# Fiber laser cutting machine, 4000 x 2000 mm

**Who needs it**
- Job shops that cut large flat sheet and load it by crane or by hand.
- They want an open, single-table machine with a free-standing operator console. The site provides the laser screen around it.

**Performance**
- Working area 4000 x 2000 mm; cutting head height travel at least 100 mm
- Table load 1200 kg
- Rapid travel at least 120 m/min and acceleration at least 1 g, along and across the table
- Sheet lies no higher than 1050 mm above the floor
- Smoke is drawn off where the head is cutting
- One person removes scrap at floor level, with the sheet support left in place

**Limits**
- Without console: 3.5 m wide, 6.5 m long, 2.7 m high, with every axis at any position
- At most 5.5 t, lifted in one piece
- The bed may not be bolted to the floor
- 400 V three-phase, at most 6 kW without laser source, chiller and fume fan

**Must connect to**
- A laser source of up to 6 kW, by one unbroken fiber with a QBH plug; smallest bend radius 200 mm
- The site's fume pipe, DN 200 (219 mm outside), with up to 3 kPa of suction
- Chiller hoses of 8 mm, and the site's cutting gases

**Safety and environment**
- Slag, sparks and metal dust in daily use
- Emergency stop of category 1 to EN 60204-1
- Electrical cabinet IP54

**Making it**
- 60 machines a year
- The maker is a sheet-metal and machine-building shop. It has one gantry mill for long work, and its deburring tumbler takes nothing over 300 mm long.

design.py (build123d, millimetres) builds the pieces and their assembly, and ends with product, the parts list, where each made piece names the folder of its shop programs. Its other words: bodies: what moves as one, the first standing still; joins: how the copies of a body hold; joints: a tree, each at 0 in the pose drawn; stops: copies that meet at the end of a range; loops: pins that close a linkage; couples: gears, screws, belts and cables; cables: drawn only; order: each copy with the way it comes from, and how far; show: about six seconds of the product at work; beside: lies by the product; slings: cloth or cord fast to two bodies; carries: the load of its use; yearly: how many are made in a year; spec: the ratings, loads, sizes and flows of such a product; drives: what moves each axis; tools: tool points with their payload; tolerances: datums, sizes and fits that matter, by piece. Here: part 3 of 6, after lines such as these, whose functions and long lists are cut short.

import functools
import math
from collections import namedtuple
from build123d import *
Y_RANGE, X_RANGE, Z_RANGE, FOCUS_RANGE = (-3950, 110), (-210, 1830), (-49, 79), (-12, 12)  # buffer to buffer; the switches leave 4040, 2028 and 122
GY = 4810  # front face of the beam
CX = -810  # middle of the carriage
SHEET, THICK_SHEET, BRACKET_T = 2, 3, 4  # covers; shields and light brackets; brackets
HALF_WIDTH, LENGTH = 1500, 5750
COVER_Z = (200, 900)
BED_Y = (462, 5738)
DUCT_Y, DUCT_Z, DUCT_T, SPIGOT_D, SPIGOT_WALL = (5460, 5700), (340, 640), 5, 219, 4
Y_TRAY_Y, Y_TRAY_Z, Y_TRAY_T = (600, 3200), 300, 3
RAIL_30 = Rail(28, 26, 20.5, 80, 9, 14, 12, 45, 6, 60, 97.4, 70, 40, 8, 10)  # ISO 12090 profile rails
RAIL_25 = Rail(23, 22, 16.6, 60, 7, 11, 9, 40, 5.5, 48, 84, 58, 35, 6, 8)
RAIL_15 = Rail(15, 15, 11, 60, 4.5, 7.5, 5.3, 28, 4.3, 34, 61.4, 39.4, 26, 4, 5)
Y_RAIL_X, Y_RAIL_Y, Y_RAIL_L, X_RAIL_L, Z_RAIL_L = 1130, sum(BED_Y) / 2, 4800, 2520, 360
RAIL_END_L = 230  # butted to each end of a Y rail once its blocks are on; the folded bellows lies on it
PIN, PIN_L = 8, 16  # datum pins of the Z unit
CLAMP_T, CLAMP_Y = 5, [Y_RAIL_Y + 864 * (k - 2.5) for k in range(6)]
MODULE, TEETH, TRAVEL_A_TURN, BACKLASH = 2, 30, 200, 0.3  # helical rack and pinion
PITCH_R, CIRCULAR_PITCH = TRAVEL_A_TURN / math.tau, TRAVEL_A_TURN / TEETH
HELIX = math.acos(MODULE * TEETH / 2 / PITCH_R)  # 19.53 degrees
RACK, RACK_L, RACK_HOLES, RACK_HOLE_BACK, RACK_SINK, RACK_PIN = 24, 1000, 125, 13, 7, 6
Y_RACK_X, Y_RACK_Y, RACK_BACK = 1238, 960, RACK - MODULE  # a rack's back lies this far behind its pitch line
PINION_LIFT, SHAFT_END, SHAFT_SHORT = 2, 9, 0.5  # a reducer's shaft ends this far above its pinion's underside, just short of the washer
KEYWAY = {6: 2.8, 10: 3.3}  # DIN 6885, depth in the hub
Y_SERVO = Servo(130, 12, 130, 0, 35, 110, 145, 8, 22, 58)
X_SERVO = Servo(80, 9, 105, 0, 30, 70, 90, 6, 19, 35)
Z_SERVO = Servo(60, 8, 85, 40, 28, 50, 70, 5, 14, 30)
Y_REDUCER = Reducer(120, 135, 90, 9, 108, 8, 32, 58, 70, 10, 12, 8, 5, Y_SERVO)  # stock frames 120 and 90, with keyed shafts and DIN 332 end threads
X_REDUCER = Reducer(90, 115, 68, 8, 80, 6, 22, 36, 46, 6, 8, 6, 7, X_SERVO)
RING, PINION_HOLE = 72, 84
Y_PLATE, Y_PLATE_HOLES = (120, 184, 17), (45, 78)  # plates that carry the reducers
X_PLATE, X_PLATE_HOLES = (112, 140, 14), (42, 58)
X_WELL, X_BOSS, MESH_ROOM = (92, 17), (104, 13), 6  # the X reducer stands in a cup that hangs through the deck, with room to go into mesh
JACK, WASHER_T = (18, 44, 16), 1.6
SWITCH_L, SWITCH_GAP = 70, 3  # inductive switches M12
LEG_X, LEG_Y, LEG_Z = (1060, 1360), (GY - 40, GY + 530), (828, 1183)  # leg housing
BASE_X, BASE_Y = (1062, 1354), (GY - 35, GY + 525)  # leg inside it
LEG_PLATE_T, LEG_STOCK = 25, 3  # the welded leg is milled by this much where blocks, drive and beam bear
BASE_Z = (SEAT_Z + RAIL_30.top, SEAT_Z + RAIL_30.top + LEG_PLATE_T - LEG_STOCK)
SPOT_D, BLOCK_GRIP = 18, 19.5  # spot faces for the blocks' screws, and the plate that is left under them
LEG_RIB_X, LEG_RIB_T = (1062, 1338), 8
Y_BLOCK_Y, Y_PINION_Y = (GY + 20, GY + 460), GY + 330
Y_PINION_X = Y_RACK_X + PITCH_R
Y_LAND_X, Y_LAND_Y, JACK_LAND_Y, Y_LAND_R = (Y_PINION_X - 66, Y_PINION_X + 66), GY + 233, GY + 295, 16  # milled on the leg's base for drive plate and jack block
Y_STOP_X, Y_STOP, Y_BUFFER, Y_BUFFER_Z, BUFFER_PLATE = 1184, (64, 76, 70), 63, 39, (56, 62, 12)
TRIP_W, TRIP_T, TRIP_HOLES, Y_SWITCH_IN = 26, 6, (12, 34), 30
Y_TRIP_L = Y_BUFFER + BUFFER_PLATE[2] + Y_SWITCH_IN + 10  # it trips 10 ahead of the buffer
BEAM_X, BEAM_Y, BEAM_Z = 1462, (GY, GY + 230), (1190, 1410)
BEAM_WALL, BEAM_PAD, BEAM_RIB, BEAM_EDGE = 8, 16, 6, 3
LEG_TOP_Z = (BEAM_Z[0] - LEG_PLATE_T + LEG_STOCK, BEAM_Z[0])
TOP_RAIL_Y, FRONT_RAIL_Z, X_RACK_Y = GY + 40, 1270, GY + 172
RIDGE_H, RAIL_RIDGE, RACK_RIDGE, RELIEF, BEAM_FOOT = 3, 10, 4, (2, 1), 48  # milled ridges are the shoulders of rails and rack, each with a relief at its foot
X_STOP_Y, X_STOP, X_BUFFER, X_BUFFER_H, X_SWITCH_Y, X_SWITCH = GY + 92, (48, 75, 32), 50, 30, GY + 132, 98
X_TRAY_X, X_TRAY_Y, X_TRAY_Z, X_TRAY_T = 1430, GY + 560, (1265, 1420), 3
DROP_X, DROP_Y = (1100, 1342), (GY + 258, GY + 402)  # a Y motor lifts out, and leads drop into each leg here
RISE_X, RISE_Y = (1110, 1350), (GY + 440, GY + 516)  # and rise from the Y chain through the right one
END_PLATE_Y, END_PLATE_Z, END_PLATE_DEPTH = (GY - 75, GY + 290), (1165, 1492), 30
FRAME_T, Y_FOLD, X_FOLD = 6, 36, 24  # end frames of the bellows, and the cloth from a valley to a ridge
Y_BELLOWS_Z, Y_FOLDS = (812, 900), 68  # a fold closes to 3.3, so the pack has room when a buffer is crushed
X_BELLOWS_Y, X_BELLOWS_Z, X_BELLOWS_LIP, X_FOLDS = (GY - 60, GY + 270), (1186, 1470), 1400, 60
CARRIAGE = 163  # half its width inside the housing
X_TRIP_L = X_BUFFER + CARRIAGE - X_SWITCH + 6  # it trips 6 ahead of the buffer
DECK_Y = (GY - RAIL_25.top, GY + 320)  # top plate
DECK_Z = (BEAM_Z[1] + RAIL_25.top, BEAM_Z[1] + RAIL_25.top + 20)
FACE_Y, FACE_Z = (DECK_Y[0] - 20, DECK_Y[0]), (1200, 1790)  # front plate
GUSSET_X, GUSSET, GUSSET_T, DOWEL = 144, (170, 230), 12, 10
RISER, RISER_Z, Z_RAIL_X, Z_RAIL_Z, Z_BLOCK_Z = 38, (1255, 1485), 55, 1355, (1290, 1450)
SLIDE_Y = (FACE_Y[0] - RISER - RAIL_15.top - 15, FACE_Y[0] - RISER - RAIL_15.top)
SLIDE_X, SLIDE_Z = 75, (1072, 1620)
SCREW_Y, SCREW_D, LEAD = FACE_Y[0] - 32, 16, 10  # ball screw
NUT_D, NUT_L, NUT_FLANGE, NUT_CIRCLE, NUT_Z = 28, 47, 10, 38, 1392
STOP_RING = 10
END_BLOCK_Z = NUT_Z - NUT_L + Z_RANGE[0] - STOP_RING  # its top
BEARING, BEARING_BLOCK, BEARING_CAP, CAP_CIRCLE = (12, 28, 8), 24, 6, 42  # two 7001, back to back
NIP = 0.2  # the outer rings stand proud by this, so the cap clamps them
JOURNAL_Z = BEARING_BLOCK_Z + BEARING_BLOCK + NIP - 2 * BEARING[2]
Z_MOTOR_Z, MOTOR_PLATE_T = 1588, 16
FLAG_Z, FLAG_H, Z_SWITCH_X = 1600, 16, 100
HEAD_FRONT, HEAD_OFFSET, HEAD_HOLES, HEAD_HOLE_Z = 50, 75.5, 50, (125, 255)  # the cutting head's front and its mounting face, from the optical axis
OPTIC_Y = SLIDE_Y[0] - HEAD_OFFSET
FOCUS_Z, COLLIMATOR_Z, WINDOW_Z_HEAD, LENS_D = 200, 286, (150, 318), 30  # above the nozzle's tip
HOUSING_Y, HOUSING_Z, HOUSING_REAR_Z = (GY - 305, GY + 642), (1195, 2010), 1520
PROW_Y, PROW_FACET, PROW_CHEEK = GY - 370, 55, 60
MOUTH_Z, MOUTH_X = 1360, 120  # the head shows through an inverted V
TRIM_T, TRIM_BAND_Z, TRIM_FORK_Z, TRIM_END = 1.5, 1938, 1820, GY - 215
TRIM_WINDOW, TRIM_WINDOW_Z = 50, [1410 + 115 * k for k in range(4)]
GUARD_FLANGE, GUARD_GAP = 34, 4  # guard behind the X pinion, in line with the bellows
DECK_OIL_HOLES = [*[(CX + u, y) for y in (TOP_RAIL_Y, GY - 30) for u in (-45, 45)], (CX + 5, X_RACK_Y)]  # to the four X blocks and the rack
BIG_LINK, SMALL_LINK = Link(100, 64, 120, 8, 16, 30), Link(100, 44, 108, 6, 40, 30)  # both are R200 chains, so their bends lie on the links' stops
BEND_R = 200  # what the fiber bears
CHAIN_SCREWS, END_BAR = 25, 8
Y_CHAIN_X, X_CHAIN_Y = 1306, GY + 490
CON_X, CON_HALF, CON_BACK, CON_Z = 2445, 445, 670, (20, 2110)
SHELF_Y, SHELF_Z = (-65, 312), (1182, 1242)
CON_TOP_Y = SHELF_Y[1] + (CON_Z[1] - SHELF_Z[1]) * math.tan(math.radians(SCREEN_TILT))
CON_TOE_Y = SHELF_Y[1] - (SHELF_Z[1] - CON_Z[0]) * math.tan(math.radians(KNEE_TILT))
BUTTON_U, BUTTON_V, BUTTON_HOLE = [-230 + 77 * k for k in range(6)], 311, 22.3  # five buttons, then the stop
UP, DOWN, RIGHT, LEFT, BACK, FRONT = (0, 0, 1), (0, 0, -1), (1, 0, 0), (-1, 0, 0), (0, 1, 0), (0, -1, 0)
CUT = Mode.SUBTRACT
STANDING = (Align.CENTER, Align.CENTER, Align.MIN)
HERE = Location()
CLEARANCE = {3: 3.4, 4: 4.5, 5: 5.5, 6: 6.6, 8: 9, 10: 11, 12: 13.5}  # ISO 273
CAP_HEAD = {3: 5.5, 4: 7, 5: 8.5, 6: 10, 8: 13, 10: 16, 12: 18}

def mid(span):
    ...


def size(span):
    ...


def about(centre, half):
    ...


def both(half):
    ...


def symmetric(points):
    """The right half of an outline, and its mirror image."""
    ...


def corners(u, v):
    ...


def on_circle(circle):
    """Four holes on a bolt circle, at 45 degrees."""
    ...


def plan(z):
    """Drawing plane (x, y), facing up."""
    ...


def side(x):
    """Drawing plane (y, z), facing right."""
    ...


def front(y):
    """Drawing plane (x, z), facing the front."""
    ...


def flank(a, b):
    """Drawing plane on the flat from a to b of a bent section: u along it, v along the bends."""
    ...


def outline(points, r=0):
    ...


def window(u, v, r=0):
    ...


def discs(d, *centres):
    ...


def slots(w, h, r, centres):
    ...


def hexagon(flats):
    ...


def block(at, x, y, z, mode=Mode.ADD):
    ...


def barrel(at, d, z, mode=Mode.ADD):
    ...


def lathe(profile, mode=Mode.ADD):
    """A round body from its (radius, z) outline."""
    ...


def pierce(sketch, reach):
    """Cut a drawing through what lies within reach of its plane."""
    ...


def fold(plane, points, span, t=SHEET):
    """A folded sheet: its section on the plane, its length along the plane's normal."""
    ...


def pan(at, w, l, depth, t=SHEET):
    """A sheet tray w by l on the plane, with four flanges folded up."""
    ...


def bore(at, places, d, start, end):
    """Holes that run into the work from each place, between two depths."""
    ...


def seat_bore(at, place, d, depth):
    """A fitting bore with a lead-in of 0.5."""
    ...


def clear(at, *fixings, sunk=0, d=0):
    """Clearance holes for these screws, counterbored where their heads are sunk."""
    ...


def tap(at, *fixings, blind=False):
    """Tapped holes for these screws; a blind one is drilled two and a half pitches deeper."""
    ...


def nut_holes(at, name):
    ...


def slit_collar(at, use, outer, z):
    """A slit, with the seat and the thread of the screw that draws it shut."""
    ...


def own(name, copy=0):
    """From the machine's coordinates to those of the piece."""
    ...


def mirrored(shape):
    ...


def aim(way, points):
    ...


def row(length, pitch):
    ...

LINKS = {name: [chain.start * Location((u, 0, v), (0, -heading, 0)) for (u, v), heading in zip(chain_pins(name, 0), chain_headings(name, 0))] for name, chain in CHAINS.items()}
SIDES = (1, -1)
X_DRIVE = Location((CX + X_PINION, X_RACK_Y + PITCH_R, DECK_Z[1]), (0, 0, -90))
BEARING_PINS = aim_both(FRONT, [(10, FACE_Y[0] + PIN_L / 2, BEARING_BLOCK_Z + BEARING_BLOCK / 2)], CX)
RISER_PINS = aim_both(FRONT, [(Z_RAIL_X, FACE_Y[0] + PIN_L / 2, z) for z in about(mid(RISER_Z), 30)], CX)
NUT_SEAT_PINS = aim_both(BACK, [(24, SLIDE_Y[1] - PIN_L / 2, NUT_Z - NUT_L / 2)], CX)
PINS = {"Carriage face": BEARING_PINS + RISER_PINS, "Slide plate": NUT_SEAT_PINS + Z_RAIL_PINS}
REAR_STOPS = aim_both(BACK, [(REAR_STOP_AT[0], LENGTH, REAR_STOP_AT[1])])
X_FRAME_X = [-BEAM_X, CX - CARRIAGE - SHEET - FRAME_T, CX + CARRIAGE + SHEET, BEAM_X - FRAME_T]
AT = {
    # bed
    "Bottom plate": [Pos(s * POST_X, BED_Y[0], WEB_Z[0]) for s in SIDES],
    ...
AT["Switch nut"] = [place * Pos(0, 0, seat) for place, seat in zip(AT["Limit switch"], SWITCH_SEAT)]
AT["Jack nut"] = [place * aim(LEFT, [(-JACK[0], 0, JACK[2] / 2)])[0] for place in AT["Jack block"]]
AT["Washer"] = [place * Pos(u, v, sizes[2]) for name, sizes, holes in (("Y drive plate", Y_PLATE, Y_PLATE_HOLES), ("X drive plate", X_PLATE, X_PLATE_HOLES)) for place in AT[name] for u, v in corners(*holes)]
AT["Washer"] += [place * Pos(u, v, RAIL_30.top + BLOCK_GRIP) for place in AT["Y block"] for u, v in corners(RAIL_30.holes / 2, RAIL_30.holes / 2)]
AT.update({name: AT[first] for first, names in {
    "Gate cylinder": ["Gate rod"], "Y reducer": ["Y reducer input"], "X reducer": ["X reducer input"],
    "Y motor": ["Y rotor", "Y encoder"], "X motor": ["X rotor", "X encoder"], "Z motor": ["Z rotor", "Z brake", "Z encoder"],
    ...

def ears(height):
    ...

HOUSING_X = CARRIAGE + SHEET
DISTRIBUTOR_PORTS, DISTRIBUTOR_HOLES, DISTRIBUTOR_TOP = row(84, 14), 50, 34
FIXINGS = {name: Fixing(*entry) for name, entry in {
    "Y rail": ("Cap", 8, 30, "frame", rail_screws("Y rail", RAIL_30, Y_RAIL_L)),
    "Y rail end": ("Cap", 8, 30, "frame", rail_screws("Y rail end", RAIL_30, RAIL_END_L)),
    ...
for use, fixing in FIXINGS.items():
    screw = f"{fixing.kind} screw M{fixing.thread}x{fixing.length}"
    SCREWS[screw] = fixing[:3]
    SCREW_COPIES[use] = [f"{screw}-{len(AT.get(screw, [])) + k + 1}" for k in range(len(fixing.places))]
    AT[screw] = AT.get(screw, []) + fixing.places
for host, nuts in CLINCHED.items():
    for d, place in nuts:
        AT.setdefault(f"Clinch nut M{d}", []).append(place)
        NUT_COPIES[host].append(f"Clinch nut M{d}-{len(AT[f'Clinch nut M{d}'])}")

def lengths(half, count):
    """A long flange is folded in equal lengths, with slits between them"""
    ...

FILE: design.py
def make_rear_cover():
    """A shallow pan"""
    at, half, high, lip, relief = own("Rear cover"), HALF_WIDTH, size(COVER_Z) / 2, 18, 3 * SHEET
    with BuildPart() as part:
        fold(plan(0), [(half, -lip), (half, 0), (-half, 0), (-half, -lip)], both(high - relief))
        for span in lengths(half - relief, 5):
            fold(side(0), [(-lip, -high), (0, -high), (0, high), (-lip, high)], span)
        pierce(at * front(LENGTH) * discs(SPIGOT_D + 6, (0, mid(DUCT_Z))), SHEET)
        bore(at, REAR_STOPS, BUTTON_HOLE, 0, SHEET)
        clear(at, "rear cover", d=6.5)
    return part.part


def make_y_bellows_frame():
    half, height = size(LEG_X) / 2, size(Y_BELLOWS_Z) - 4
    with BuildPart() as part:
        extrude(outline(symmetric([(half, height), (half, 0), (half - Y_FOLD - 4, 0), (half - Y_FOLD - 4, height - Y_FOLD - 2)])), amount=FRAME_T)
        clear(own("Y bellows frame"), "fixed frame")
    return part.part


def bellows(section, length, folds, cloth):
    """section(inset) is the outline of the cloth."""
    with BuildPart() as part:
        valley, ridge = section(math.sqrt(cloth ** 2 - (length / folds / 2) ** 2)), section(0)
        loft([plan(length * k / (2 * folds)) * (ridge if k % 2 else valley) for k in range(2 * folds + 1)], ruled=True)
    return part.part


def y_bellows_section(inset):
    half, top = size(LEG_X) / 2 - inset, size(Y_BELLOWS_Z) - inset
    return outline(symmetric([(half, top), (half, 0), (half - 2, 0), (half - 2, top - 2)]))


def make_front_bellows():
    return bellows(y_bellows_section, LEG_Y[0] - BED_Y[0] - 2 * FRAME_T, Y_FOLDS, Y_FOLD)


def make_rear_bellows():
    return bellows(y_bellows_section, BED_Y[1] - LEG_Y[1] - 2 * FRAME_T, Y_FOLDS, Y_FOLD)


# ================================================================ guides, racks and drives: bought
def rail_section(rail, play=0):
    w, n, h = rail.width / 2 + play, rail.waist / 2 + play, rail.height
    return outline(symmetric([(w, 0), (w, 0.45 * h + play / 2), (n, 0.58 * h + play / 2), (n, 0.68 * h - play / 2), (w, 0.8 * h - play / 2), (w, 0.95 * h + play), (w - 0.05 * h, h + play)]))


def profile_rail(rail, length):
    holes = [Pos(u, 0, rail.height) for u in row(length, rail.pitch)]
    with BuildPart() as part:
        extrude(side(0) * rail_section(rail), amount=length / 2, both=True)
        bore(HERE, holes, rail.hole, 0, rail.height)
        bore(HERE, holes, rail.head, 0, rail.sink)
    return part.part


def rail_block(rail):
    with BuildPart() as part:
        block(HERE, both(rail.steel_l / 2), both(rail.block_w / 2), (rail.gap, rail.top))
        block(HERE, both(rail.block_l / 2), both(rail.block_w / 2 - 0.5), (rail.gap, rail.top - 1))  # end caps and wipers
        pierce(side(0) * rail_section(rail, 0.03), rail.block_l)
        bore(HERE, [Pos(u, v, rail.top) for u, v in corners(rail.holes / 2, rail.holes / 2)], rail.thread, 0, rail.deep)
    return part.part


def make_y_rail():
    return profile_rail(RAIL_30, Y_RAIL_L)


def make_y_rail_end():
    return profile_rail(RAIL_30, RAIL_END_L)


def make_x_rail():
    return profile_rail(RAIL_25, X_RAIL_L)


def make_z_rail():
    return profile_rail(RAIL_15, Z_RAIL_L)


def make_y_block():
    return rail_block(RAIL_30)


def make_x_block():
    return rail_block(RAIL_25)


def make_z_block():
    return rail_block(RAIL_15)


PRESSURE = math.atan(math.tan(math.radians(20)) / math.cos(HELIX))  # in the plane of the pinion


def rack(length):
    """The pitch line lies on x, the teeth point to y."""
    lean, root = math.tan(HELIX), -1.25 * MODULE
    half = [CIRCULAR_PITCH / 4 - BACKLASH / 4 - y * math.tan(PRESSURE) for y in (root, MODULE)]
    centres = [(k + 0.5) * CIRCULAR_PITCH - lean * RACK / 2 for k in range(-2, round(length / CIRCULAR_PITCH) + 2)]
    teeth = [point for x in centres for point in ((x - half[0], root), (x - half[1], MODULE), (x + half[1], MODULE), (x + half[0], root))]
    holes = [Pos(length / 2 + u, -RACK_HOLE_BACK, RACK) for u in row(length, RACK_HOLES)]
    with BuildPart() as part:
        extrude(outline([*teeth, (teeth[-1][0], MODULE - RACK), (teeth[0][0], MODULE - RACK)]), amount=RACK / math.cos(HELIX), dir=(lean, 0, 1))
        block(HERE, (0, length), both(RACK), both(2 * RACK), Mode.INTERSECT)
        bore(HERE, holes, 7, 0, RACK)
        bore(HERE, holes, 11, 0, RACK_SINK)
        pierce(discs(RACK_PIN, *[(u, -RACK_HOLE_BACK) for u in about(length / 2, length / 2 - RACK_HOLES / 4)]), RACK)  # it is sold with a pin hole at each end
    return part.part


def make_rack():
    return rack(RACK_L)


def make_short_rack():
    return rack(RACK_L / 2)


def pinion(reducer):
    """Keyed; the end screw draws its hub against the shaft's shoulder, which takes the helix's thrust both ways."""
    top = SHAFT_END + reducer.shaft_l
    base, twist = PITCH_R * math.cos(PRESSURE), math.degrees(RACK * math.tan(HELIX) / PITCH_R)

    def flank_point(tooth, r, s):
        angle = math.acos(min(base / r, 1))
        half = (CIRCULAR_PITCH - BACKLASH) / 4 / PITCH_R + math.tan(PRESSURE) - PRESSURE - math.tan(angle) + angle
        return Vector(r, 0).rotate(Axis.Z, 360 * tooth / TEETH + s * math.degrees(half) - twist / 2)

    radii = (PITCH_R - 1.25 * MODULE, PITCH_R, PITCH_R + MODULE)
    with BuildSketch() as teeth:
        with BuildLine():
            for tooth in range(TEETH):
                for s in SIDES:
                    ThreePointArc(*[flank_point(tooth, r, s) for r in radii])
                Line(flank_point(tooth, radii[2], -1), flank_point(tooth, radii[2], 1))
                Line(flank_point(tooth, radii[0], 1), flank_point(tooth + 1, radii[0], -1))
        make_face()
    with BuildPart() as part:
        add(Solid.extrude_linear_with_rotation(teeth.face(), (0, 0, 0), (0, 0, RACK), twist))
        barrel(HERE, reducer.shaft + 20, (RACK, top))
        seat_bore(HERE, Pos(0, 0, top), reducer.shaft, top)
        barrel(HERE, reducer.shaft + 10, (0, SHAFT_END - SHAFT_SHORT), CUT)  # for the washer
        block(HERE, (0, reducer.shaft / 2 + KEYWAY[reducer.key]), both(reducer.key / 2), (0, top), CUT)
    return part.part


def make_pinion():
    return pinion(Y_REDUCER)


def make_carriage_pinion():
    return pinion(X_REDUCER)


def pinion_washer(name, reducer, use):
    with BuildPart() as part:
        barrel(HERE, reducer.shaft + 8, (0, reducer.washer))
        clear(own(name), use)
    return part.part


def make_pinion_washer():
    return pinion_washer("Pinion washer", Y_REDUCER, "right pinion")


def make_carriage_pinion_washer():
    return pinion_washer("Carriage pinion washer", X_REDUCER, "X pinion")


GEAR_Z = (49, 69)  # of sun, planets and ring, above the reducer's face
SHOULDER, END_THREAD = 13, {8: 19, 12: 28}  # the journal is this much thicker than the shaft; DIN 332 depths


def sun(reducer):
    return RING / (reducer.ratio - 1)


def reducer_housing(reducer):
    servo, top = reducer.servo, reducer.height
    with BuildPart() as part:
        barrel(HERE, reducer.pilot, (-reducer.pilot_l, 0))
        barrel(HERE, reducer.d, (0, top - 30))
        extrude(plan(top - 30) * slots(servo.flange, servo.flange, 6, [(0, 0)]), amount=30)
        barrel(HERE, reducer.shaft + SHOULDER + 0.06, (-reducer.pilot_l, 40), CUT)  # output bearings
        barrel(HERE, RING, (40, GEAR_Z[1] + 2), CUT)
        barrel(HERE, 40.06, (GEAR_Z[1], top), CUT)  # input bearing
        barrel(HERE, 60, (top - 26, top), CUT)
        barrel(HERE, servo.pilot, (top - 6, top), CUT)
        bore(HERE, aim(FRONT, [(19.5, 0, top - 17)]), 11, -servo.flange, 0)  # the key reaches the collar's screw here
        bore(HERE, [Location((u, v, 0), (180, 0, 0)) for u, v in on_circle(reducer.circle)], reducer.screw, 0, 16)
        bore(HERE, [Pos(u, v, top) for u, v in on_circle(servo.circle)], servo.screw, 0, 16)
    return part.part


def reducer_output(reducer):
    """Shaft with its key, carrier and planets."""
    end, shoulder = -reducer.reach, reducer.shaft_l - reducer.reach
    with BuildPart() as part:
        barrel(HERE, reducer.shaft, (end, shoulder))
        block(HERE, (0, reducer.shaft / 2 + KEYWAY[reducer.key] - 0.3), both(reducer.key / 2), (end + 3, shoulder - 4))
        barrel(HERE, reducer.end_screw, (end, end + END_THREAD[reducer.end_screw]), CUT)
        barrel(HERE, reducer.shaft + SHOULDER, (shoulder, 40.05))
        barrel(HERE, RING - 2, (40.05, GEAR_Z[0] - 1))
        with Locations(plan(GEAR_Z[0] - 1)), PolarLocations((sun(reducer) + RING) / 4, 3):
            Cylinder((RING - sun(reducer)) / 4 - 0.2, size(GEAR_Z) + 1, align=STANDING)
    return part.part


def reducer_input(name, reducer, use):
    """Sun and clamping hub."""
    collar = about(reducer.height - 17, 8)
    with BuildPart() as part:
        barrel(HERE, sun(reducer), (GEAR_Z[0], GEAR_Z[1] + 1))
        barrel(HERE, 44, (GEAR_Z[1] + 0.5, GEAR_Z[1] + 1.95))
        barrel(HERE, 40, (GEAR_Z[1] + 1, reducer.height - 8))
        barrel(HERE, 56, collar)
        barrel(HERE, reducer.servo.shaft, (reducer.height - reducer.servo.reach - 1, reducer.height), CUT)
        slit_collar(own(name), use, 28, (collar[0] - 8, reducer.height))
    return part.part


def make_y_reducer():
    return reducer_housing(Y_REDUCER)


def make_y_reducer_output():
    return reducer_output(Y_REDUCER)


def make_y_reducer_input():
    return reducer_input("Y reducer input", Y_REDUCER, "right collar")


def make_x_reducer():
    return reducer_housing(X_REDUCER)


def make_x_reducer_output():
    return reducer_output(X_REDUCER)


def make_x_reducer_input():
    return reducer_input("X reducer input", X_REDUCER, "X collar")


def servo_plug(servo, encoder):
    """The top of the power plug or the encoder plug."""
    return Vector(servo.flange / 2 + 12, servo.flange / 6 * (1 if encoder else -1), servo.plate + servo.body + (servo.brake + servo.encoder - 4 if encoder else -10))


def servo_section(servo, z, height):
    """The square frame, its corners notched for the screws."""
    notch = servo.flange - 2 * (servo.circle / math.sqrt(8) - CAP_HEAD[servo.screw] / 2 - 1)
    extrude(plan(z) * slots(servo.flange, servo.flange, 3, [(0, 0)]), amount=height)
    extrude(plan(z) * slots(notch, notch, 4, corners(servo.flange / 2, servo.flange / 2)), amount=height, mode=CUT)


def add_plug(top, d):
    barrel(Pos(top), d, (-22, 0))
    block(Pos(top), (-0.55 * top.X, 0), both(d / 2 - 2), (-22, -10))


def servo_case(servo):
    end = servo.plate + servo.body
    with BuildPart() as part:
        servo_section(servo, servo.plate, servo.body)
        extrude(slots(servo.flange, servo.flange, 5, [(0, 0)]), amount=servo.plate)
        barrel(HERE, servo.pilot, (-3, 0))
        add_plug(servo_plug(servo, False), 18)
        barrel(HERE, servo.shaft + 0.06, (-3, end), CUT)  # its bearings
        barrel(HERE, servo.flange / 2 + 1, (servo.plate + 10, end - 14), CUT)  # the stator's bore
        pierce(discs(CLEARANCE[servo.screw], *on_circle(servo.circle)), servo.plate)
    return part.part


def servo_rotor(servo):
    end = servo.plate + servo.body
    with BuildPart() as part:
        barrel(HERE, servo.shaft, (-servo.reach, end + servo.brake + 8))
        barrel(HERE, servo.flange / 2, (servo.plate + 10.05, end - 14.05))
        barrel(HERE, 0.5 * servo.flange, (end + servo.brake + 8, end + servo.brake + 10))  # code disc
        if servo.brake:
            barrel(HERE, 0.7 * servo.flange, about(end + servo.brake / 2, 2))  # brake disc
    return part.part


def servo_encoder(servo):
    start = servo.plate + servo.body + servo.brake
    with BuildPart() as part:
        barrel(HERE, 0.8 * servo.flange, (start, start + servo.encoder))
        add_plug(servo_plug(servo, True), 14)
        barrel(HERE, 0.56 * servo.flange, (start, start + 14), CUT)
    return part.part


def make_y_motor():
    return servo_case(Y_SERVO)


def make_y_rotor():
    return servo_rotor(Y_SERVO)


def make_y_encoder():
    return servo_encoder(Y_SERVO)


def make_x_motor():
    return servo_case(X_SERVO)


def make_x_rotor():
    return servo_rotor(X_SERVO)


def make_x_encoder():
    return servo_encoder(X_SERVO)


def make_z_motor():
    return servo_case(Z_SERVO)


def make_z_rotor():
    return servo_rotor(Z_SERVO)


def make_z_encoder():
    return servo_encoder(Z_SERVO)

def make_z_brake():
    start = Z_SERVO.plate + Z_SERVO.body
    with BuildPart() as part:
        servo_section(Z_SERVO, start, Z_SERVO.brake)
        barrel(HERE, Z_SERVO.shaft + 2, (start, start + Z_SERVO.brake), CUT)
        barrel(HERE, 0.7 * Z_SERVO.flange + 1, about(start + Z_SERVO.brake / 2, 2.2), CUT)
    return part.part


def make_limit_switch():
    with BuildPart() as part:
        barrel(HERE, 12, (0, SWITCH_L - 6))
        barrel(HERE, 10, (SWITCH_L - 6, SWITCH_L))
    return part.part


def make_y_buffer():
    with BuildPart() as part:
        barrel(HERE, Y_BUFFER, (0, Y_BUFFER))
        fillet(part.edges().sort_by(Axis.Z)[-1], 5)
        barrel(HERE, 12, (-14, 0))
    return part.part


def make_x_buffer():
    with BuildPart() as part:
        extrude(slots(X_STOP[0], X_BUFFER_H, 3, [(0, 0)]), amount=X_BUFFER)
        barrel(HERE, 8, (-12, 0))
    return part.part


# ================================================================ Y axis and legs
def make_rail_clamp():
    """Set against the rail, it keeps the rail on its shoulder."""
    with BuildPart() as part:
        extrude(window((0, 40), both(15), 2), amount=CLAMP_T)
        pierce(slots(9, CLEARANCE[6], 3.2, [(28, 0)]), CLAMP_T)
    return part.part


def make_y_stop():
    """A solid block, which takes the 25 kN of a fully crushed buffer."""
    at = own("Y stop")
    with BuildPart() as part:
        block(HERE, both(Y_STOP[0] / 2), (-Y_STOP[1], 0), (0, Y_STOP[2]))
        clear(at, "Y stop")
        bore(at, AT["Y buffer"], 12, 0, 16)
        bore(at, AT["Y buffer"], 10.2, 16, 20.5)
    return part.part


def make_buffer_plate():
    with BuildPart() as part:
        extrude(slots(*BUFFER_PLATE[:2], 6, [(0, 0)]), amount=BUFFER_PLATE[2])
        clear(own("Buffer plate"), "buffer plate")
    return part.part


def trip(name, length):
    """A limit switch stays over it until the buffer is fully crushed."""
    with BuildPart() as part:
        extrude(window(both(TRIP_W / 2), (2, length), 2), amount=TRIP_T)
        clear(own(name), name)
    return part.part


def make_y_trip():
    """Its screws are flush: the buffer lies over them, and the buffer plate runs over them."""
    return trip("Y trip", Y_TRIP_L)


OIL_HOLES = [(Y_RAIL_X, y + s * 70) for y, s in zip(Y_BLOCK_Y, SIDES)]
Y_LAND_END = (BASE_X[1] + 2 * Y_LAND_R, BASE_Y[1] + 2 * Y_LAND_R)  # it runs out over the base's edges
Y_LAND = [(Y_LAND_X[0], Y_LAND_Y), (Y_LAND_X[1], Y_LAND_Y), (Y_LAND_X[1], JACK_LAND_Y), (Y_LAND_END[0], JACK_LAND_Y), Y_LAND_END, (Y_LAND_X[0], Y_LAND_END[1])]


def make_right_leg_base():
    at, notch = own("Right leg base"), (Y_CHAIN_X - 62, RISE_Y[0] - 12)
    plane = at * plan(BASE_Z[0])
    with BuildPart() as part:
        extrude(plane * outline([(BASE_X[0], BASE_Y[0]), (BASE_X[1], BASE_Y[0]), (BASE_X[1], notch[1]), notch, (notch[0], BASE_Y[1]), (BASE_X[0], BASE_Y[1])], 6), amount=size(BASE_Z))
        pierce(plane * discs(PINION_HOLE, (Y_PINION_X, Y_PINION_Y)), size(BASE_Z))
        pierce(plane * discs(10, *OIL_HOLES), size(BASE_Z))
        pierce(at * plan(BASE_Z[1]) * outline(Y_LAND, Y_LAND_R), LEG_STOCK)
        clear(at, "Y block")
        bore(at, FIXINGS["Y block"].places, SPOT_D, -LEG_STOCK, WASHER_T)
        tap(at, "Y drive", "Y jack block")
        tap(at, "buffer plate", blind=True)
        bore(at, AT["Limit switch"], 12, -SWITCH_L, 0)
    return part.part


def make_left_leg_base():
    return mirrored(make_right_leg_base())


def make_leg_rib():
    """The shell lies on the inner rib, whose outer seams are bevelled and ground flush"""
    at = own("Leg rib")
    plane = at * side(LEG_RIB_X[0])
    with BuildPart() as part:
        extrude(plane * outline([(GY - 25, BASE_Z[1]), (GY + 270, BASE_Z[1]), (BEAM_Y[1] - 8, LEG_TOP_Z[0]), (GY - 15, LEG_TOP_Z[0])]), amount=LEG_RIB_T)
        pierce(plane * window((GY + 12, BEAM_Y[1] - 14), (1000, 1105), 12), LEG_RIB_T)  # a hand reaches the beam's screws
        tap(at, "leg shell")
    return part.part


def make_leg_web():
    half, height = (size(LEG_RIB_X) - LEG_RIB_T) / 2, LEG_TOP_Z[0] - BASE_Z[1]
    with BuildPart() as part:
        extrude(front(0) * window(both(half), (0, height)), amount=LEG_RIB_T / 2, both=True)
        pierce(front(0) * slots(2 * half - 100, height - 120, 40, [(0, height / 2)]), LEG_RIB_T)
    return part.part


def make_right_leg_top():
    at = own("Right leg top")
    with BuildPart() as part:
        extrude(at * plan(LEG_TOP_Z[0]) * window(BASE_X, (GY - 28, BEAM_Y[1]), 6), amount=size(LEG_TOP_Z))
        clear(at, "beam")
        bore(at, FIXINGS["Y block"].places[:4], SPOT_D + 2, -size(LEG_Z), 0)  # spot facer and key reach the block's screws through these
        bore(at, AT["Beam dowel"], 10, -30, 5)
    return part.part


def make_left_leg_top():
    return mirrored(make_right_leg_top())


def make_chain_hanger():
    at, out, low = own("Chain hanger"), BIG_LINK.width / 2 + 14, Y_TRAY_Z + Y_TRAY_T + 2 * BEND_R - BRACKET_T - BASE_Z[0]
    with BuildPart() as part:
        fold(front(0), [(-45, low), (out, low), (out, 0), (10, 0)], both(40), BRACKET_T)
        clear(at, "Y chain head")
    return part.part


def make_y_drive_plate():
    """Its holes are wide, so the jack screw can set the mesh."""
    at = own("Y drive plate")
    with BuildPart() as part:
        extrude(slots(*Y_PLATE[:2], 8, [(0, 0)]), amount=Y_PLATE[2])
        seat_bore(HERE, Pos(0, 0, Y_PLATE[2]), Y_REDUCER.pilot, Y_PLATE[2])
        clear(at, "Y reducer", sunk=Y_REDUCER.screw + 1)
        clear(at, "Y drive", d=10)
    return part.part


def make_x_drive_plate():
    """A cup with a flange, set by its jack screw too."""
    at, floor = own("X drive plate"), X_PLATE[2] - X_WELL[1]
    with BuildPart() as part:
        extrude(slots(*X_PLATE[:2], 8, [(0, 0)]), amount=X_PLATE[2])
        barrel(HERE, X_BOSS[0], (-X_BOSS[1], 0))
        barrel(HERE, X_WELL[0], (floor, X_PLATE[2]), CUT)
        seat_bore(HERE, Pos(0, 0, floor), X_REDUCER.pilot, X_BOSS[1] + floor)
        clear(at, "X reducer")
        clear(at, "X drive", d=10)
    return part.part


def make_jack_block():
    at = own("Jack block")
    with BuildPart() as part:
        extrude(window((-JACK[0], 0), both(JACK[1] / 2), 2), amount=JACK[2])
        clear(at, "Y jack block")
        barrel(Pos(0, 0, JACK[2] / 2) * Rot(0, -90, 0), 8, (0, JACK[0]), CUT)
    return part.part


def make_right_leg_shell():
    at, (inner, outer), (fore, aft) = own("Right leg shell"), (LEG_X[0], LEG_X[1] - SHEET), LEG_Y
    with BuildPart() as part:
        fold(at * plan(0), [(outer, aft - 28), (outer, aft), (inner, aft), (inner, fore), (outer, fore), (outer, fore + 28)], (LEG_Z[0], LEG_Z[1] - SHEET))
        for y in LEG_Y:  # the buffer plates stand here
            pierce(at * front(y) * window(about(Y_STOP_X, BUFFER_PLATE[0] / 2 + 3), about(LEG_Z[0], 33), 5), SHEET)
        clear(at, "leg shell")
        nut_holes(at, "Right leg shell")
    return part.part


def make_left_leg_shell():
    return mirrored(make_right_leg_shell())


def make_leg_lid():
    """Welded on the shell behind the beam, so no lead has to be drawn to open the leg."""
    plane = own("Leg lid") * plan(LEG_Z[1])
    with BuildPart() as part:
        extrude(plane * window(LEG_X, (BEAM_Y[1] + 4, LEG_Y[1]), 3), amount=-SHEET)
        for x, y in ((DROP_X, DROP_Y), (RISE_X, RISE_Y)):
            pierce(plane * window(x, y, 10), SHEET)
    return part.part


def make_leg_cover():
    """It slides out to the rear, and bares jack screw, collar, switches and the blocks' screws."""
    at = own("Leg cover")
    with BuildPart() as part:
        extrude(at * side(LEG_X[1]) * window(LEG_Y, (LEG_Z[0], LEG_Z[1] - SHEET - 1)), amount=-SHEET)
        clear(at, "leg cover")
    return part.part


# ================================================================ beam
TOP_RAIL_SEAT, FRONT_RAIL_SEAT, RACK_SEAT = about(TOP_RAIL_Y, RAIL_25.width / 2), about(FRONT_RAIL_Z, RAIL_25.width / 2), (X_RACK_Y - RACK_BACK, X_RACK_Y + MODULE)
BEAM_FEET = [(BEAM_Y[0] + BEAM_EDGE, BEAM_Y[0] + BEAM_FOOT), (BEAM_Y[1] - BEAM_FOOT, BEAM_Y[1] - BEAM_EDGE)]


def beam_section():
    """Four cells; the walls are doubled where screws and pins go in. Both rails and the rack have a shoulder."""
    (fore, aft), (low, high) = BEAM_Y, BEAM_Z
    pads = [(y, (high - BEAM_PAD, high)) for y in ((TOP_RAIL_Y - 13, TOP_RAIL_Y + 24), (X_STOP_Y - 13, mid(BEAM_Y)), about(X_RACK_Y - RACK_HOLE_BACK, 13))]
    pads += [((fore, fore + BEAM_FOOT), (low, low + BEAM_PAD)), ((aft - BEAM_FOOT, aft), (low, low + BEAM_PAD)), ((fore, fore + BEAM_PAD), (FRONT_RAIL_Z - 24, FRONT_RAIL_Z + 13))]
    with BuildSketch() as cells:
        add(window((fore + BEAM_WALL, aft - BEAM_WALL), (low + BEAM_WALL, high - BEAM_WALL)))
        for y, z in (*pads, (about(mid(BEAM_Y), BEAM_RIB / 2), BEAM_Z), (BEAM_Y, about(mid(BEAM_Z), BEAM_RIB / 2))):
            add(window(y, z), mode=CUT)
        fillet(cells.vertices(), BEAM_EDGE)
    with BuildSketch() as section:
        add(window(BEAM_Y, BEAM_Z, BEAM_EDGE))
        for y, s, width in ((TOP_RAIL_SEAT[1], 1, RAIL_RIDGE), (RACK_SEAT[0], -1, RACK_RIDGE)):
            add(window(sorted((y, y + s * width)), (high, high + RIDGE_H)))
            add(window(sorted((y, y - s * RELIEF[0])), (high - RELIEF[1], high)), mode=CUT)
        ledge = FRONT_RAIL_SEAT[0]
        add(window((fore - RIDGE_H, fore), (ledge - RAIL_RIDGE, ledge)))
        add(window((fore, fore + RELIEF[1]), (ledge, ledge + RELIEF[0])), mode=CUT)
        add(cells.sketch, mode=CUT)
    return section.sketch


def make_beam():
    at = own("Beam")
    with BuildPart() as part:
        extrude(at * side(0) * beam_section(), amount=BEAM_X, both=True)
        tap(at, "X rail", "X rack", "X stop", "X trip", "X tray", "beam", "beam earth")
        tap(at, "end plate", blind=True)
        bore(at, AT["Beam dowel"], 10, -40, 0)
        bore(at, AT["Rack pin"], RACK_PIN, -20, 2)
    return part.part


def make_x_stop():
    """A solid block, which takes the 9 kN of a fully crushed buffer."""
    at = own("X stop")
    with BuildPart() as part:
        block(HERE, both(X_STOP[0] / 2), (-X_STOP[1], 0), (0, X_STOP[2]))
        clear(at, "X stop", sunk=13)
        bore(at, AT["X buffer"], 8, 0, 14.5)
        bore(at, AT["X buffer"], 6.8, 14.5, 17.5)
    return part.part


def make_x_trip():
    return trip("X trip", X_TRIP_L)


def make_x_tray():
    at, (floor, top) = own("X tray"), X_TRAY_Z
    with BuildPart() as part:
        fold(at * side(0), [(BEAM_Y[1], floor + 85), (BEAM_Y[1], floor), (X_TRAY_Y, floor), (X_TRAY_Y, top)], both(X_TRAY_X), X_TRAY_T)
        for x, y in ((DROP_X, DROP_Y), ([-x for x in DROP_X], DROP_Y), ((RISE_X[0] - 50, RISE_X[1]), RISE_Y)):
            pierce(at * plan(floor) * window(x, y, 10), X_TRAY_T)
        pierce(at * front(BEAM_Y[1]) * slots(10, CLEARANCE[6], 3.2, [(place.position.X, place.position.Z) for place in FIXINGS["X tray"].places]), X_TRAY_T)
        clear(at, "X chain foot")
        bore(at, FIXINGS["X tray"].places, 14, BEAM_Y[1] - X_TRAY_Y, -100)  # the key goes in here
        nut_holes(at, "X tray")
    return part.part


def make_right_end_plate():
    at = own("Right end plate")
    with BuildPart() as part:
        pan(side(0), size(END_PLATE_Y), size(END_PLATE_Z), END_PLATE_DEPTH, THICK_SHEET)
        clear(at, "end plate")
        nut_holes(at, "Right end plate")
    return part.part


def make_left_end_plate():
    return mirrored(make_right_end_plate())


def make_x_bellows_frame():
    """Its foot is level with the carriage's housing, so it passes over the legs."""
    at, (fore, aft), low, high = own("X bellows frame"), X_BELLOWS_Y, HOUSING_Z[0], X_BELLOWS_Z[1]
    under, band = high - X_FOLD - 2, X_FOLD + 8
    edge = [(fore, low), (fore + band, low), (fore + band, under), (aft - band, under), (aft - band, X_BELLOWS_LIP), (aft, X_BELLOWS_LIP), (aft, high + 16), (fore, high + 16)]
    with BuildPart() as part:
        extrude(at * side(X_FRAME_X[0]) * outline(edge), amount=FRAME_T)
        clear(at, "end frame")
    return part.part


def x_bellows_section(inset):
    fore, aft, top, lip = inset, size(X_BELLOWS_Y) - inset, size(X_BELLOWS_Z) - inset, X_BELLOWS_LIP - X_BELLOWS_Z[0]
    return outline([(fore, 0), (fore + 2, 0), (fore + 2, top - 2), (aft - 2, top - 2), (aft - 2, lip), (aft, lip), (aft, top), (fore, top)])


def make_left_bellows():
    return bellows(x_bellows_section, X_FRAME_X[1] - X_FRAME_X[0] - FRAME_T, X_FOLDS, X_FOLD)


def make_right_bellows():
    return bellows(x_bellows_section, X_FRAME_X[3] - X_FRAME_X[2] - FRAME_T, X_FOLDS, X_FOLD)


def make_oil_pump():
    with BuildPart() as part:
        extrude(slots(90, 128, 6, [(0, 0)]), amount=4)
        extrude(slots(90, 96, 12, [(0, 0)]), amount=85)  # tank
        block(HERE, (-45, 10), both(44), (85, 130))  # motor and timer
        barrel(Pos(28, 20, 0), 26, (85, 98))
        pierce(discs(CLEARANCE[5], *ears(100)), 4)
    return part.part


def make_oil_distributor():
    """An inlet and five metering valves."""
    with BuildPart() as part:
        extrude(slots(2 * DISTRIBUTOR_HOLES + 12, 20, 3, [(0, 0)]), amount=4)
        extrude(slots(88, 20, 2, [(0, 0)]), amount=20)
        for u in DISTRIBUTOR_PORTS:
            extrude(Pos(u, 0, 20) * hexagon(10), amount=DISTRIBUTOR_TOP - 20)
        pierce(discs(CLEARANCE[4], *[(u, 0) for u in both(DISTRIBUTOR_HOLES)]), 4)
    return part.part


HUB_PORTS, HUB_TOP = row(120, 15), 34


def make_sensor_hub():
    with BuildPart() as part:
        extrude(slots(150, 36, 6, [(0, 0)]), amount=4)
        extrude(slots(124, 36, 4, [(0, 0)]), amount=20)
        extrude(discs(10, *[(u, 0) for u in HUB_PORTS]), amount=HUB_TOP)
        pierce(discs(CLEARANCE[4], (-68, 0), (68, 0)), 4)
    return part.part


# ================================================================ carriage and Z axis: milled
def make_carriage_deck():
    at = own("Carriage deck")
    with BuildPart() as part:
        block(at, about(CX, CARRIAGE), DECK_Y, DECK_Z)
        bore(at, [X_DRIVE], X_BOSS[0] + 2 * MESH_ROOM, 0, size(DECK_Z))
        pierce(at * plan(DECK_Z[0]) * discs(7, *DECK_OIL_HOLES), size(DECK_Z))
        clear(at, "top block", "gusset foot", "striker", sunk=7)
        tap(at, "X drive", "X jack block", "mast", "carriage hub", "distributor", "guard")
        tap(at, "face", "housing", blind=True)
        bore(at, AT["Limit switch"], 12, -SWITCH_L, 0)
        bore(at, AT["Carriage dowel"], DOWEL, -32, 0)
    return part.part


def make_carriage_face():
    at = own("Carriage face")
    with BuildPart() as part:
        block(at, about(CX, CARRIAGE), FACE_Y, FACE_Z)
        pierce(at * front(FACE_Y[0]) * window(about(CX, 70), (1615, 1725), 15), size(FACE_Y))
        clear(at, "front block", "gusset face", "end block", "motor plate", "Z block", sunk=7)
        clear(at, "face", "bearing block", sunk=9)
        tap(at, "rear bracket", "carriage earth")
        tap(at, "housing", blind=True)
        bore(at, AT["Limit switch"], 12, -SWITCH_L, 0)
        bore(at, AT["Carriage dowel"], DOWEL, -20, 10)
        bore(at, PINS["Carriage face"], PIN, -PIN_L, PIN_L)
    return part.part


def make_gusset():
    at = own("Gusset")
    with BuildPart() as part:
        extrude(outline([(0, 0), (GUSSET[0], 0), (GUSSET[0], 30), (30, GUSSET[1]), (0, GUSSET[1])]), amount=GUSSET_T)
        tap(at, "gusset foot", "gusset face", blind=True)
    return part.part


def make_striker():
    """The bar under the deck that meets the X buffers."""
    with BuildPart() as part:
        block(HERE, both(CARRIAGE), both(X_STOP[0] / 2), (BEAM_Z[1] + 4 - DECK_Z[0], 0))
        tap(own("Striker"), "striker", blind=True)
    return part.part


def make_pinion_guard():
    """It closes the carriage's rear down to the beam, so no hand gets at rack and pinion."""
    at, low, reach = own("Pinion guard"), X_BELLOWS_LIP + SHEET - DECK_Z[0], X_BELLOWS_Y[1] - SHEET - BEAM_Y[1] - GUARD_GAP
    with BuildPart() as part:
        fold(side(0), [(GUARD_FLANGE, 0), (0, 0), (0, low), (-reach, low)], both(CARRIAGE - 1))
        clear(at, "guard")
    return part.part


MAST_TOP = X_TRAY_Z[0] + X_TRAY_T + 2 * BEND_R - DECK_Z[1]


def make_chain_mast():
    at, chain = own("Chain mast"), about(X_CHAIN_Y - DECK_Y[1], 55)
    with BuildPart() as part:
        fold(side(0), [(-52, 0), (0, 0), (0, MAST_TOP - BRACKET_T), (chain[1], MAST_TOP - BRACKET_T)], both(45), BRACKET_T)
        block(HERE, (-100, 0), chain, (MAST_TOP - BRACKET_T, MAST_TOP))
        clear(at, "mast", "X chain head")
    return part.part


def make_rear_chain_bracket():
    at, face, top = own("Rear chain bracket"), OPTIC_Y + 2 * BEND_R - SMALL_LINK.height / 2, LINKS["Z"][1].position.Z - 8
    with BuildPart() as part:
        fold(at * side(CX), [(FACE_Y[1] + THICK_SHEET, FACE_Z[1] - 55), (FACE_Y[1] + THICK_SHEET, FACE_Z[1] + 10), (face, FACE_Z[1] + 70), (face, top)], both(40), THICK_SHEET)
        clear(at, "rear bracket", "Z chain foot")
    return part.part


def make_front_chain_bracket():
    at, face, top = own("Front chain bracket"), OPTIC_Y + SMALL_LINK.height / 2 + THICK_SHEET, LINKS["Z"][-1].position.Z - 8
    with BuildPart() as part:
        fold(at * side(CX), [(SLIDE_Y[0], 1515), (SLIDE_Y[0], SLIDE_Z[1] + 60), (face, SLIDE_Z[1] + 120), (face, top)], both(36), THICK_SHEET)
        clear(at, "front bracket", "Z chain head")
    return part.part


def make_riser():
    with BuildPart() as part:
        block(HERE, both(size(RISER_Z) / 2), both(RAIL_15.block_w / 2 + 1), (0, RISER))
        clear(own("Riser"), "Z block")
        bore(own("Riser"), RISER_PINS, PIN, -PIN_L - RISER, 0)
    return part.part


def screw_block(half, reach, z):
    """A block round the ball screw, with its back on the carriage's face."""
    block(HERE, both(half), (-reach, FACE_Y[0] - SCREW_Y), z)


def make_bearing_block():
    at = own("Bearing block")
    with BuildPart() as part:
        screw_block(35, 27, (0, BEARING_BLOCK))
        seat_bore(HERE, Pos(0, 0, BEARING_BLOCK), BEARING[1], 2 * BEARING[2] - NIP)
        barrel(HERE, BEARING[1] - 5, (0, BEARING_BLOCK), CUT)
        tap(at, "bearing block", "bearing cap", blind=True)
        bore(at, BEARING_PINS, PIN, -PIN_L - 2, 0)
    return part.part


def make_bearing_cap():
    with BuildPart() as part:
        extrude(slots(42, 42, 6, [(0, 0)]), amount=BEARING_CAP)
        barrel(HERE, BEARING[1] - 5, (0, BEARING_CAP), CUT)
        clear(own("Bearing cap"), "bearing cap")
    return part.part


def make_screw_bearing():
    with BuildPart() as part:
        barrel(HERE, BEARING[1], (0, BEARING[2]))
        barrel(HERE, 20.06, (0, BEARING[2]), CUT)
    return part.part


def make_bearing_inner_ring():
    with BuildPart() as part:
        barrel(HERE, 20, (0, BEARING[2]))  # with its balls
        barrel(HERE, BEARING[0], (0, BEARING[2]), CUT)
    return part.part


def make_lock_nut():
    with BuildPart() as part:
        barrel(HERE, 18, (0, 7))
        extrude(plan(7) * hexagon(17), amount=5)
        barrel(HERE, BEARING[0], (0, 12), CUT)
    return part.part


def make_ball_screw():
    with BuildPart() as part:
        barrel(HERE, SCREW_D, (END_BLOCK_Z - 12 - JOURNAL_Z, 0))
        barrel(HERE, BEARING[0], (0, 30))  # journal and M12 x 1
        barrel(HERE, 10, (30, 46))
    return part.part


def make_ball_nut():
    with BuildPart() as part:
        barrel(HERE, 48, (0, NUT_FLANGE))
        block(HERE, both(24), both(20), (0, NUT_FLANGE), Mode.INTERSECT)
        barrel(HERE, NUT_D, (-NUT_L, 0))
        barrel(HERE, SCREW_D + 0.1, (-NUT_L, NUT_FLANGE), CUT)
        pierce(discs(CLEARANCE[5], *on_circle(NUT_CIRCLE)), NUT_FLANGE)
    return part.part


def make_nut_seat():
    at = own("Nut seat")
    with BuildPart() as part:
        block(HERE, both(34), (SLIDE_Y[1] - SCREW_Y, 25), (0, NUT_L))
        seat_bore(HERE, Pos(0, 0, NUT_L), NUT_D, NUT_L)
        tap(at, "ball nut", "nut seat", blind=True)
        bore(at, NUT_SEAT_PINS, PIN, -PIN_L - 2, 0)
    return part.part


def make_end_block():
    with BuildPart() as part:
        screw_block(32, 20, (0, 16))
        barrel(HERE, SCREW_D + 1, (0, 16), CUT)
        tap(own("End block"), "end block", blind=True)
    return part.part


def make_stop_ring():
    with BuildPart() as part:
        barrel(HERE, 28, (0, STOP_RING))
        barrel(HERE, SCREW_D + 2, (0, STOP_RING), CUT)
    return part.part


def make_coupling():
    with BuildPart() as part:
        lathe([(5, 0), (16, 0), (16, 13), (13, 13), (13, 27), (16, 27), (16, 40), (Z_SERVO.shaft / 2, 40), (Z_SERVO.shaft / 2, 20), (5, 20)])
        for z in ((0, 15), (25, 40)):
            slit_collar(own("Coupling"), "coupling", 16, z)
    return part.part


def make_motor_plate():
    at = own("Motor plate")
    with BuildPart() as part:
        screw_block(45, 31, (0, MOTOR_PLATE_T))
        seat_bore(HERE, Pos(0, 0, MOTOR_PLATE_T), Z_SERVO.pilot, MOTOR_PLATE_T)
        tap(at, "Z motor")
        tap(at, "motor plate", blind=True)
    return part.part


def make_slide_plate():
    at = own("Slide plate")
    with BuildPart() as part:
        extrude(window(both(SLIDE_X), (0, size(SLIDE_Z)), 5), amount=size(SLIDE_Y))
        clear(at, "nut seat", sunk=7)
        tap(at, "Z rail", "flag", "front bracket", "amplifier", "head", "slide earth")
        bore(at, PINS["Slide plate"], PIN, -PIN_L, PIN_L)
    return part.part


def make_switch_flag():
    reach = FACE_Y[0] - 15 - SWITCH_GAP - SLIDE_Y[0]
    with BuildPart() as part:
        fold(plan(0), [(-33, -SHEET), (7, -SHEET), (7, reach - SHEET), (Z_SWITCH_X - SLIDE_X + 12, reach - SHEET)], both(FLAG_H / 2))
        clear(own("Switch flag"), "flag")
    return part.part


def make_height_amplifier():
    with BuildPart() as part:
        extrude(slots(36, 84, 4, [(0, 0)]), amount=4)
        extrude(slots(36, 54, 3, [(0, 0)]), amount=32)
        barrel(Pos(-12, 0, 22) * Rot(90, 0, 0), 10, both(38))  # its two plugs
        pierce(discs(CLEARANCE[4], *ears(56)), 4)
    return part.part


# ================================================================ carriage housing
def housing_panel(name, s):
    at, (fore, aft), (low, high) = own(name), HOUSING_Y, HOUSING_Z
    over = DECK_Z[0] - 5
    edge = [(fore, low), (GY - 26, low), (GY - 26, over), (DECK_Y[1], over), (DECK_Y[1] + 70, HOUSING_REAR_Z), (aft - 5, HOUSING_REAR_Z), (aft - 5, high - 5), (fore, high - 5)]
    plane = at * side(CX + s * CARRIAGE)
    with BuildPart() as part:
        extrude(plane * outline(edge), amount=s * SHEET)
        if s < 0:  # the X chain comes in here
            pierce(plane * window(about(X_CHAIN_Y, BIG_LINK.width / 2 + 8), about(DECK_Z[1] + MAST_TOP + BIG_LINK.height / 2, 44), 5), SHEET)
        clear(at, "housing")
        nut_holes(at, name)
    return part.part


def make_left_housing_panel():
    return housing_panel("Left housing panel", -1)


def make_right_housing_panel():
    return housing_panel("Right housing panel", 1)


HOOD_X, HOOD_FRONT = HOUSING_X + SHEET, HOUSING_Y[0] + 45


def make_housing_hood():
    at, back, top = own("Housing hood") * Pos(CX, 0, 0), HOUSING_Y[1], HOUSING_Z[1]
    with BuildPart() as part:
        fold(at * side(0), [(back, HOUSING_REAR_Z), (back, top), (HOOD_FRONT, top)], both(HOOD_X - 6))
        fold(at * front(0), [(HOOD_X, top - 30), (HOOD_X, top), (-HOOD_X, top), (-HOOD_X, top - 30)], (32 - back, -HOOD_FRONT))
        fold(at * plan(0), [(HOOD_X, back - 30), (HOOD_X, back), (-HOOD_X, back), (-HOOD_X, back - 30)], (HOUSING_REAR_Z, top - 6))
        pierce(at * plan(top) * window(both(SMALL_LINK.width / 2 + 8), (HOOD_FRONT - 20, OPTIC_Y + 2 * BEND_R + 34), 8), SHEET)  # both runs of the Z chain
        clear(own("Housing hood"), "hood")
    return part.part


MOUTH_STEP = (MOUTH_Z - HOUSING_Z[0]) * (1 - PROW_FACET / MOUTH_X)  # where the V crosses the bends


def prow_line(out, end):
    """The plan of the prow, or of what lies on it."""
    lean = math.atan2(PROW_CHEEK, HOOD_X - PROW_FACET)
    right = [(PROW_FACET + out * math.tan(lean / 2), -out), (HOOD_X + out, PROW_CHEEK - out * math.tan(math.pi / 4 - lean / 2)), (HOOD_X + out, end - PROW_Y)]
    return [(-x, y) for x, y in reversed(right)] + right


def on_cheeks(line, points):
    """Cut the same outline from both cheeks; u runs outward from the facet."""
    for a, b in ((line[3], line[4]), (line[2], line[1])):
        pierce(flank(a, b) * outline(points), 2 * SHEET)


def make_prow():
    line, apex = prow_line(0, HOOD_FRONT - 2), MOUTH_Z - HOUSING_Z[0]
    toe = (MOUTH_X - PROW_FACET) * math.dist(line[3], line[4]) / (HOOD_X - PROW_FACET)
    with BuildPart() as part:
        fold(plan(0), line, (0, size(HOUSING_Z)))
        pierce(front(0) * outline(symmetric([(PROW_FACET + 2, 0), (PROW_FACET + 2, MOUTH_STEP), (PROW_FACET - 4, MOUTH_STEP), (0, apex)])), 2 * SHEET)
        on_cheeks(line, [(-2, 0), (toe, 0), (4, MOUTH_STEP), (-2, MOUTH_STEP)])
        clear(own("Prow"), "prow")
    return part.part


def make_prow_trim():
    """A stem with four windows, which forks into a band round the top."""
    line, (apex, fork, band, top) = prow_line(TRIM_T, TRIM_END), [z - HOUSING_Z[0] for z in (MOUTH_Z, TRIM_FORK_Z, TRIM_BAND_Z, HOUSING_Z[1])]
    cheek, stem = math.dist(line[3], line[4]), PROW_FACET - 4
    with BuildPart() as part:
        fold(plan(0), line, (band, top), TRIM_T)
        fold(plan(0), [Vector(line[2]) + (Vector(line[1]) - Vector(line[2])) * 0.96, *line[2:4], Vector(line[3]) + (Vector(line[4]) - Vector(line[3])) * 0.96], (fork, band), TRIM_T)
        on_cheeks(line, [(4, fork), (cheek, fork), (cheek, band), (0.96 * cheek, band)])
        extrude(front(0) * outline(symmetric([(stem, fork), (stem, MOUTH_STEP), (0, apex)])), amount=TRIM_T)
        pierce(front(0) * slots(TRIM_WINDOW, TRIM_WINDOW, 8, [(0, z - HOUSING_Z[0]) for z in TRIM_WINDOW_Z]), SHEET)
    return part.part


def make_trim_cap():
    with BuildPart() as part:
        extrude(outline(prow_line(TRIM_T, HOOD_FRONT - 1)), amount=TRIM_T)
    return part.part


# ================================================================ cutting head: bought
HEAD_HALF, HEAD_CHAMFER, HEAD_Z, HEAD_TOP, DRAWER, CELL = 70, 12, (100, 340), 430, (70, 16), (38, 24)
HEAD_RING, HEAD_RING_Z, HEAD_NECK, CERAMIC_Z = 100, (44, 62), 86, (11, 18)
PORT_X, PORT_Z, PORT_D, PORT_L = HEAD_HALF + 12, HEAD_Z[1] - 10, 13, 26
WATER_PORTS, GAS_PORT, HEAD_PLUG = [(PORT_X, y, PORT_Z) for y in (-24, -4)], (PORT_X, 24, PORT_Z), (PORT_X, 52, PORT_Z)
PROBE_PORT = (-37, HEAD_OFFSET - 22, HEAD_Z[1] + PORT_L)  # under the amplifier's plug


def make_head_body():
    """A broad case round optics and focus motor, which steps down by a neck and the lock ring to the sensor's cone."""
    (low, high), ring, neck = HEAD_Z, HEAD_RING / 2, HEAD_NECK / 2
    with BuildPart() as part:
        extrude(plan(low) * outline(symmetric([(HEAD_HALF - HEAD_CHAMFER, -HEAD_FRONT), (HEAD_HALF, HEAD_CHAMFER - HEAD_FRONT), (HEAD_HALF, HEAD_OFFSET)])), amount=high - low)
        lathe([(0, CERAMIC_Z[1]), (20, CERAMIC_Z[1]), (ring, HEAD_RING_Z[0]), (ring, HEAD_RING_Z[1]), (neck, HEAD_RING_Z[1]), (neck, low), (0, low)])
        lathe([(0, high), (28, high), (28, HEAD_TOP - 27), (22, HEAD_TOP - 27), (22, HEAD_TOP - 15), (14, HEAD_TOP), (0, HEAD_TOP)])  # QBH socket
        for x, y, z in (*WATER_PORTS, GAS_PORT, HEAD_PLUG):
            barrel(Pos(x, y, z), PORT_D, (-PORT_L, 0))
            block(Pos(0, y, z), (HEAD_HALF, x), both(5), (-PORT_L, 10 - PORT_L))
        barrel(Pos(*PROBE_PORT), PORT_D, (-PORT_L, 0))
        clear(own("Head body"), "head", sunk=6.5)
        barrel(HERE, 20, (CERAMIC_Z[1], HEAD_TOP), CUT)  # the beam's way
        barrel(HERE, CELL[0] + 0.06, about(FOCUS_Z, CELL[1] / 2 + FOCUS_RANGE[1]), CUT)
        barrel(HERE, LENS_D, about(COLLIMATOR_Z, 3), CUT)
        for z in WINDOW_Z_HEAD:
            block(HERE, both(DRAWER[0] / 2), (-HEAD_FRONT, 20), about(z, DRAWER[1] / 2), CUT)
    return part.part


def make_window_drawer():
    with BuildPart() as part:
        block(HERE, both(DRAWER[0] / 2), (-HEAD_FRONT - 1, 20), both(DRAWER[1] / 2))
        extrude(front(-HEAD_FRONT) * discs(10, (-25, 0), (25, 0)), amount=10)  # thumb screws
        barrel(HERE, 24, both(DRAWER[1]), CUT)
        barrel(HERE, LENS_D, both(2.5), CUT)
    return part.part


def make_protective_window():
    with BuildPart() as part:
        barrel(HERE, LENS_D, both(2.5))
    return part.part


def make_focus_cell():
    with BuildPart() as part:
        barrel(HERE, CELL[0], both(CELL[1] / 2))
        barrel(HERE, LENS_D - 3, both(CELL[1]), CUT)
        barrel(HERE, LENS_D, both(3), CUT)
    return part.part


def make_lens():
    with BuildPart() as part:
        with BuildSketch(Plane.XZ):
            with BuildLine():
                Polyline((0, 4), (0, -3), (LENS_D / 2, -3), (LENS_D / 2, 3), (10, 3))
                RadiusArc((10, 3), (0, 4), -50.5)
            make_face()
        revolve(axis=Axis.Z)
    return part.part


def make_nozzle():
    with BuildPart() as part:
        lathe([(1, 0), (3, 0), (14, 9), (14, 11), (5, 11)])
    return part.part


def make_ceramic_ring():
    with BuildPart() as part:
        barrel(HERE, 32, CERAMIC_Z)
        barrel(HERE, 10, CERAMIC_Z, CUT)
    return part.part


FIBER_TOP, PLUG_INLET, PLUG_OUTLET = 586, (-26, 0, 516), (26, -8, 461)


def make_fiber_plug():
    """The end of the source's fiber; the cooling water passes it before the head."""
    with BuildPart() as part:
        lathe([(0, HEAD_TOP - 44), (10, HEAD_TOP - 44), (10, HEAD_TOP), (14, HEAD_TOP), (14, FIBER_TOP - 60), (7, FIBER_TOP), (0, FIBER_TOP)])
        for (x, y, z), back in ((PLUG_INLET, -1), (PLUG_OUTLET, 1)):
            barrel(Pos(x, y, z), 13, (0, 26 * back))
            block(Pos(0, y, z), (0, x), both(5), (16 * back, 26 * back))
    return part.part

# ================================================================ drag chains: bought
def chain_link(link, end=False):
    """Outer cheeks with eyes, inner cheeks with pins, and two bars."""
    r, half, pin = link.height / 2, link.width / 2, link.height / 4
    bar = about(link.pitch / 2, link.pitch / 2 - r - 2 if end else link.rung / 2)
    with BuildPart() as part:
        for s in SIDES:
            for y, x, span in ((half, 0, (0, bar[1])), (half - 5.2, link.pitch, (bar[0], link.pitch))):
                extrude(front(s * y) * discs(link.height, (x, 0)), amount=s * 5)
                extrude(front(s * y) * window(span, both(r)), amount=s * 5)
            block(HERE, bar, (s * half, s * (half - 10.2)), both(r))
            block(HERE, bar, both(half), (s * r, s * (r - (END_BAR if end else link.bar))))
            extrude(front(s * half) * discs(pin, (link.pitch, 0)), amount=s * 6)
        pierce(front(0) * discs(pin + 0.2, (0, 0)), half)
        if end:
            pierce(discs(6, *[(link.pitch / 2, v) for v in both(CHAIN_SCREWS)]), r)
    return part.part


def make_chain_link():
    return chain_link(BIG_LINK)


def make_chain_end():
    return chain_link(BIG_LINK, True)


def make_z_chain_link():
    return chain_link(SMALL_LINK)


def make_z_chain_end():
    return chain_link(SMALL_LINK, True)


# ================================================================ console
CON_INNER, OPENING = CON_HALF - SHEET, 380
CON_FRONT = [(CON_TOP_Y, CON_Z[1]), (SHELF_Y[1], SHELF_Z[1]), (CON_TOE_Y, CON_Z[0])]
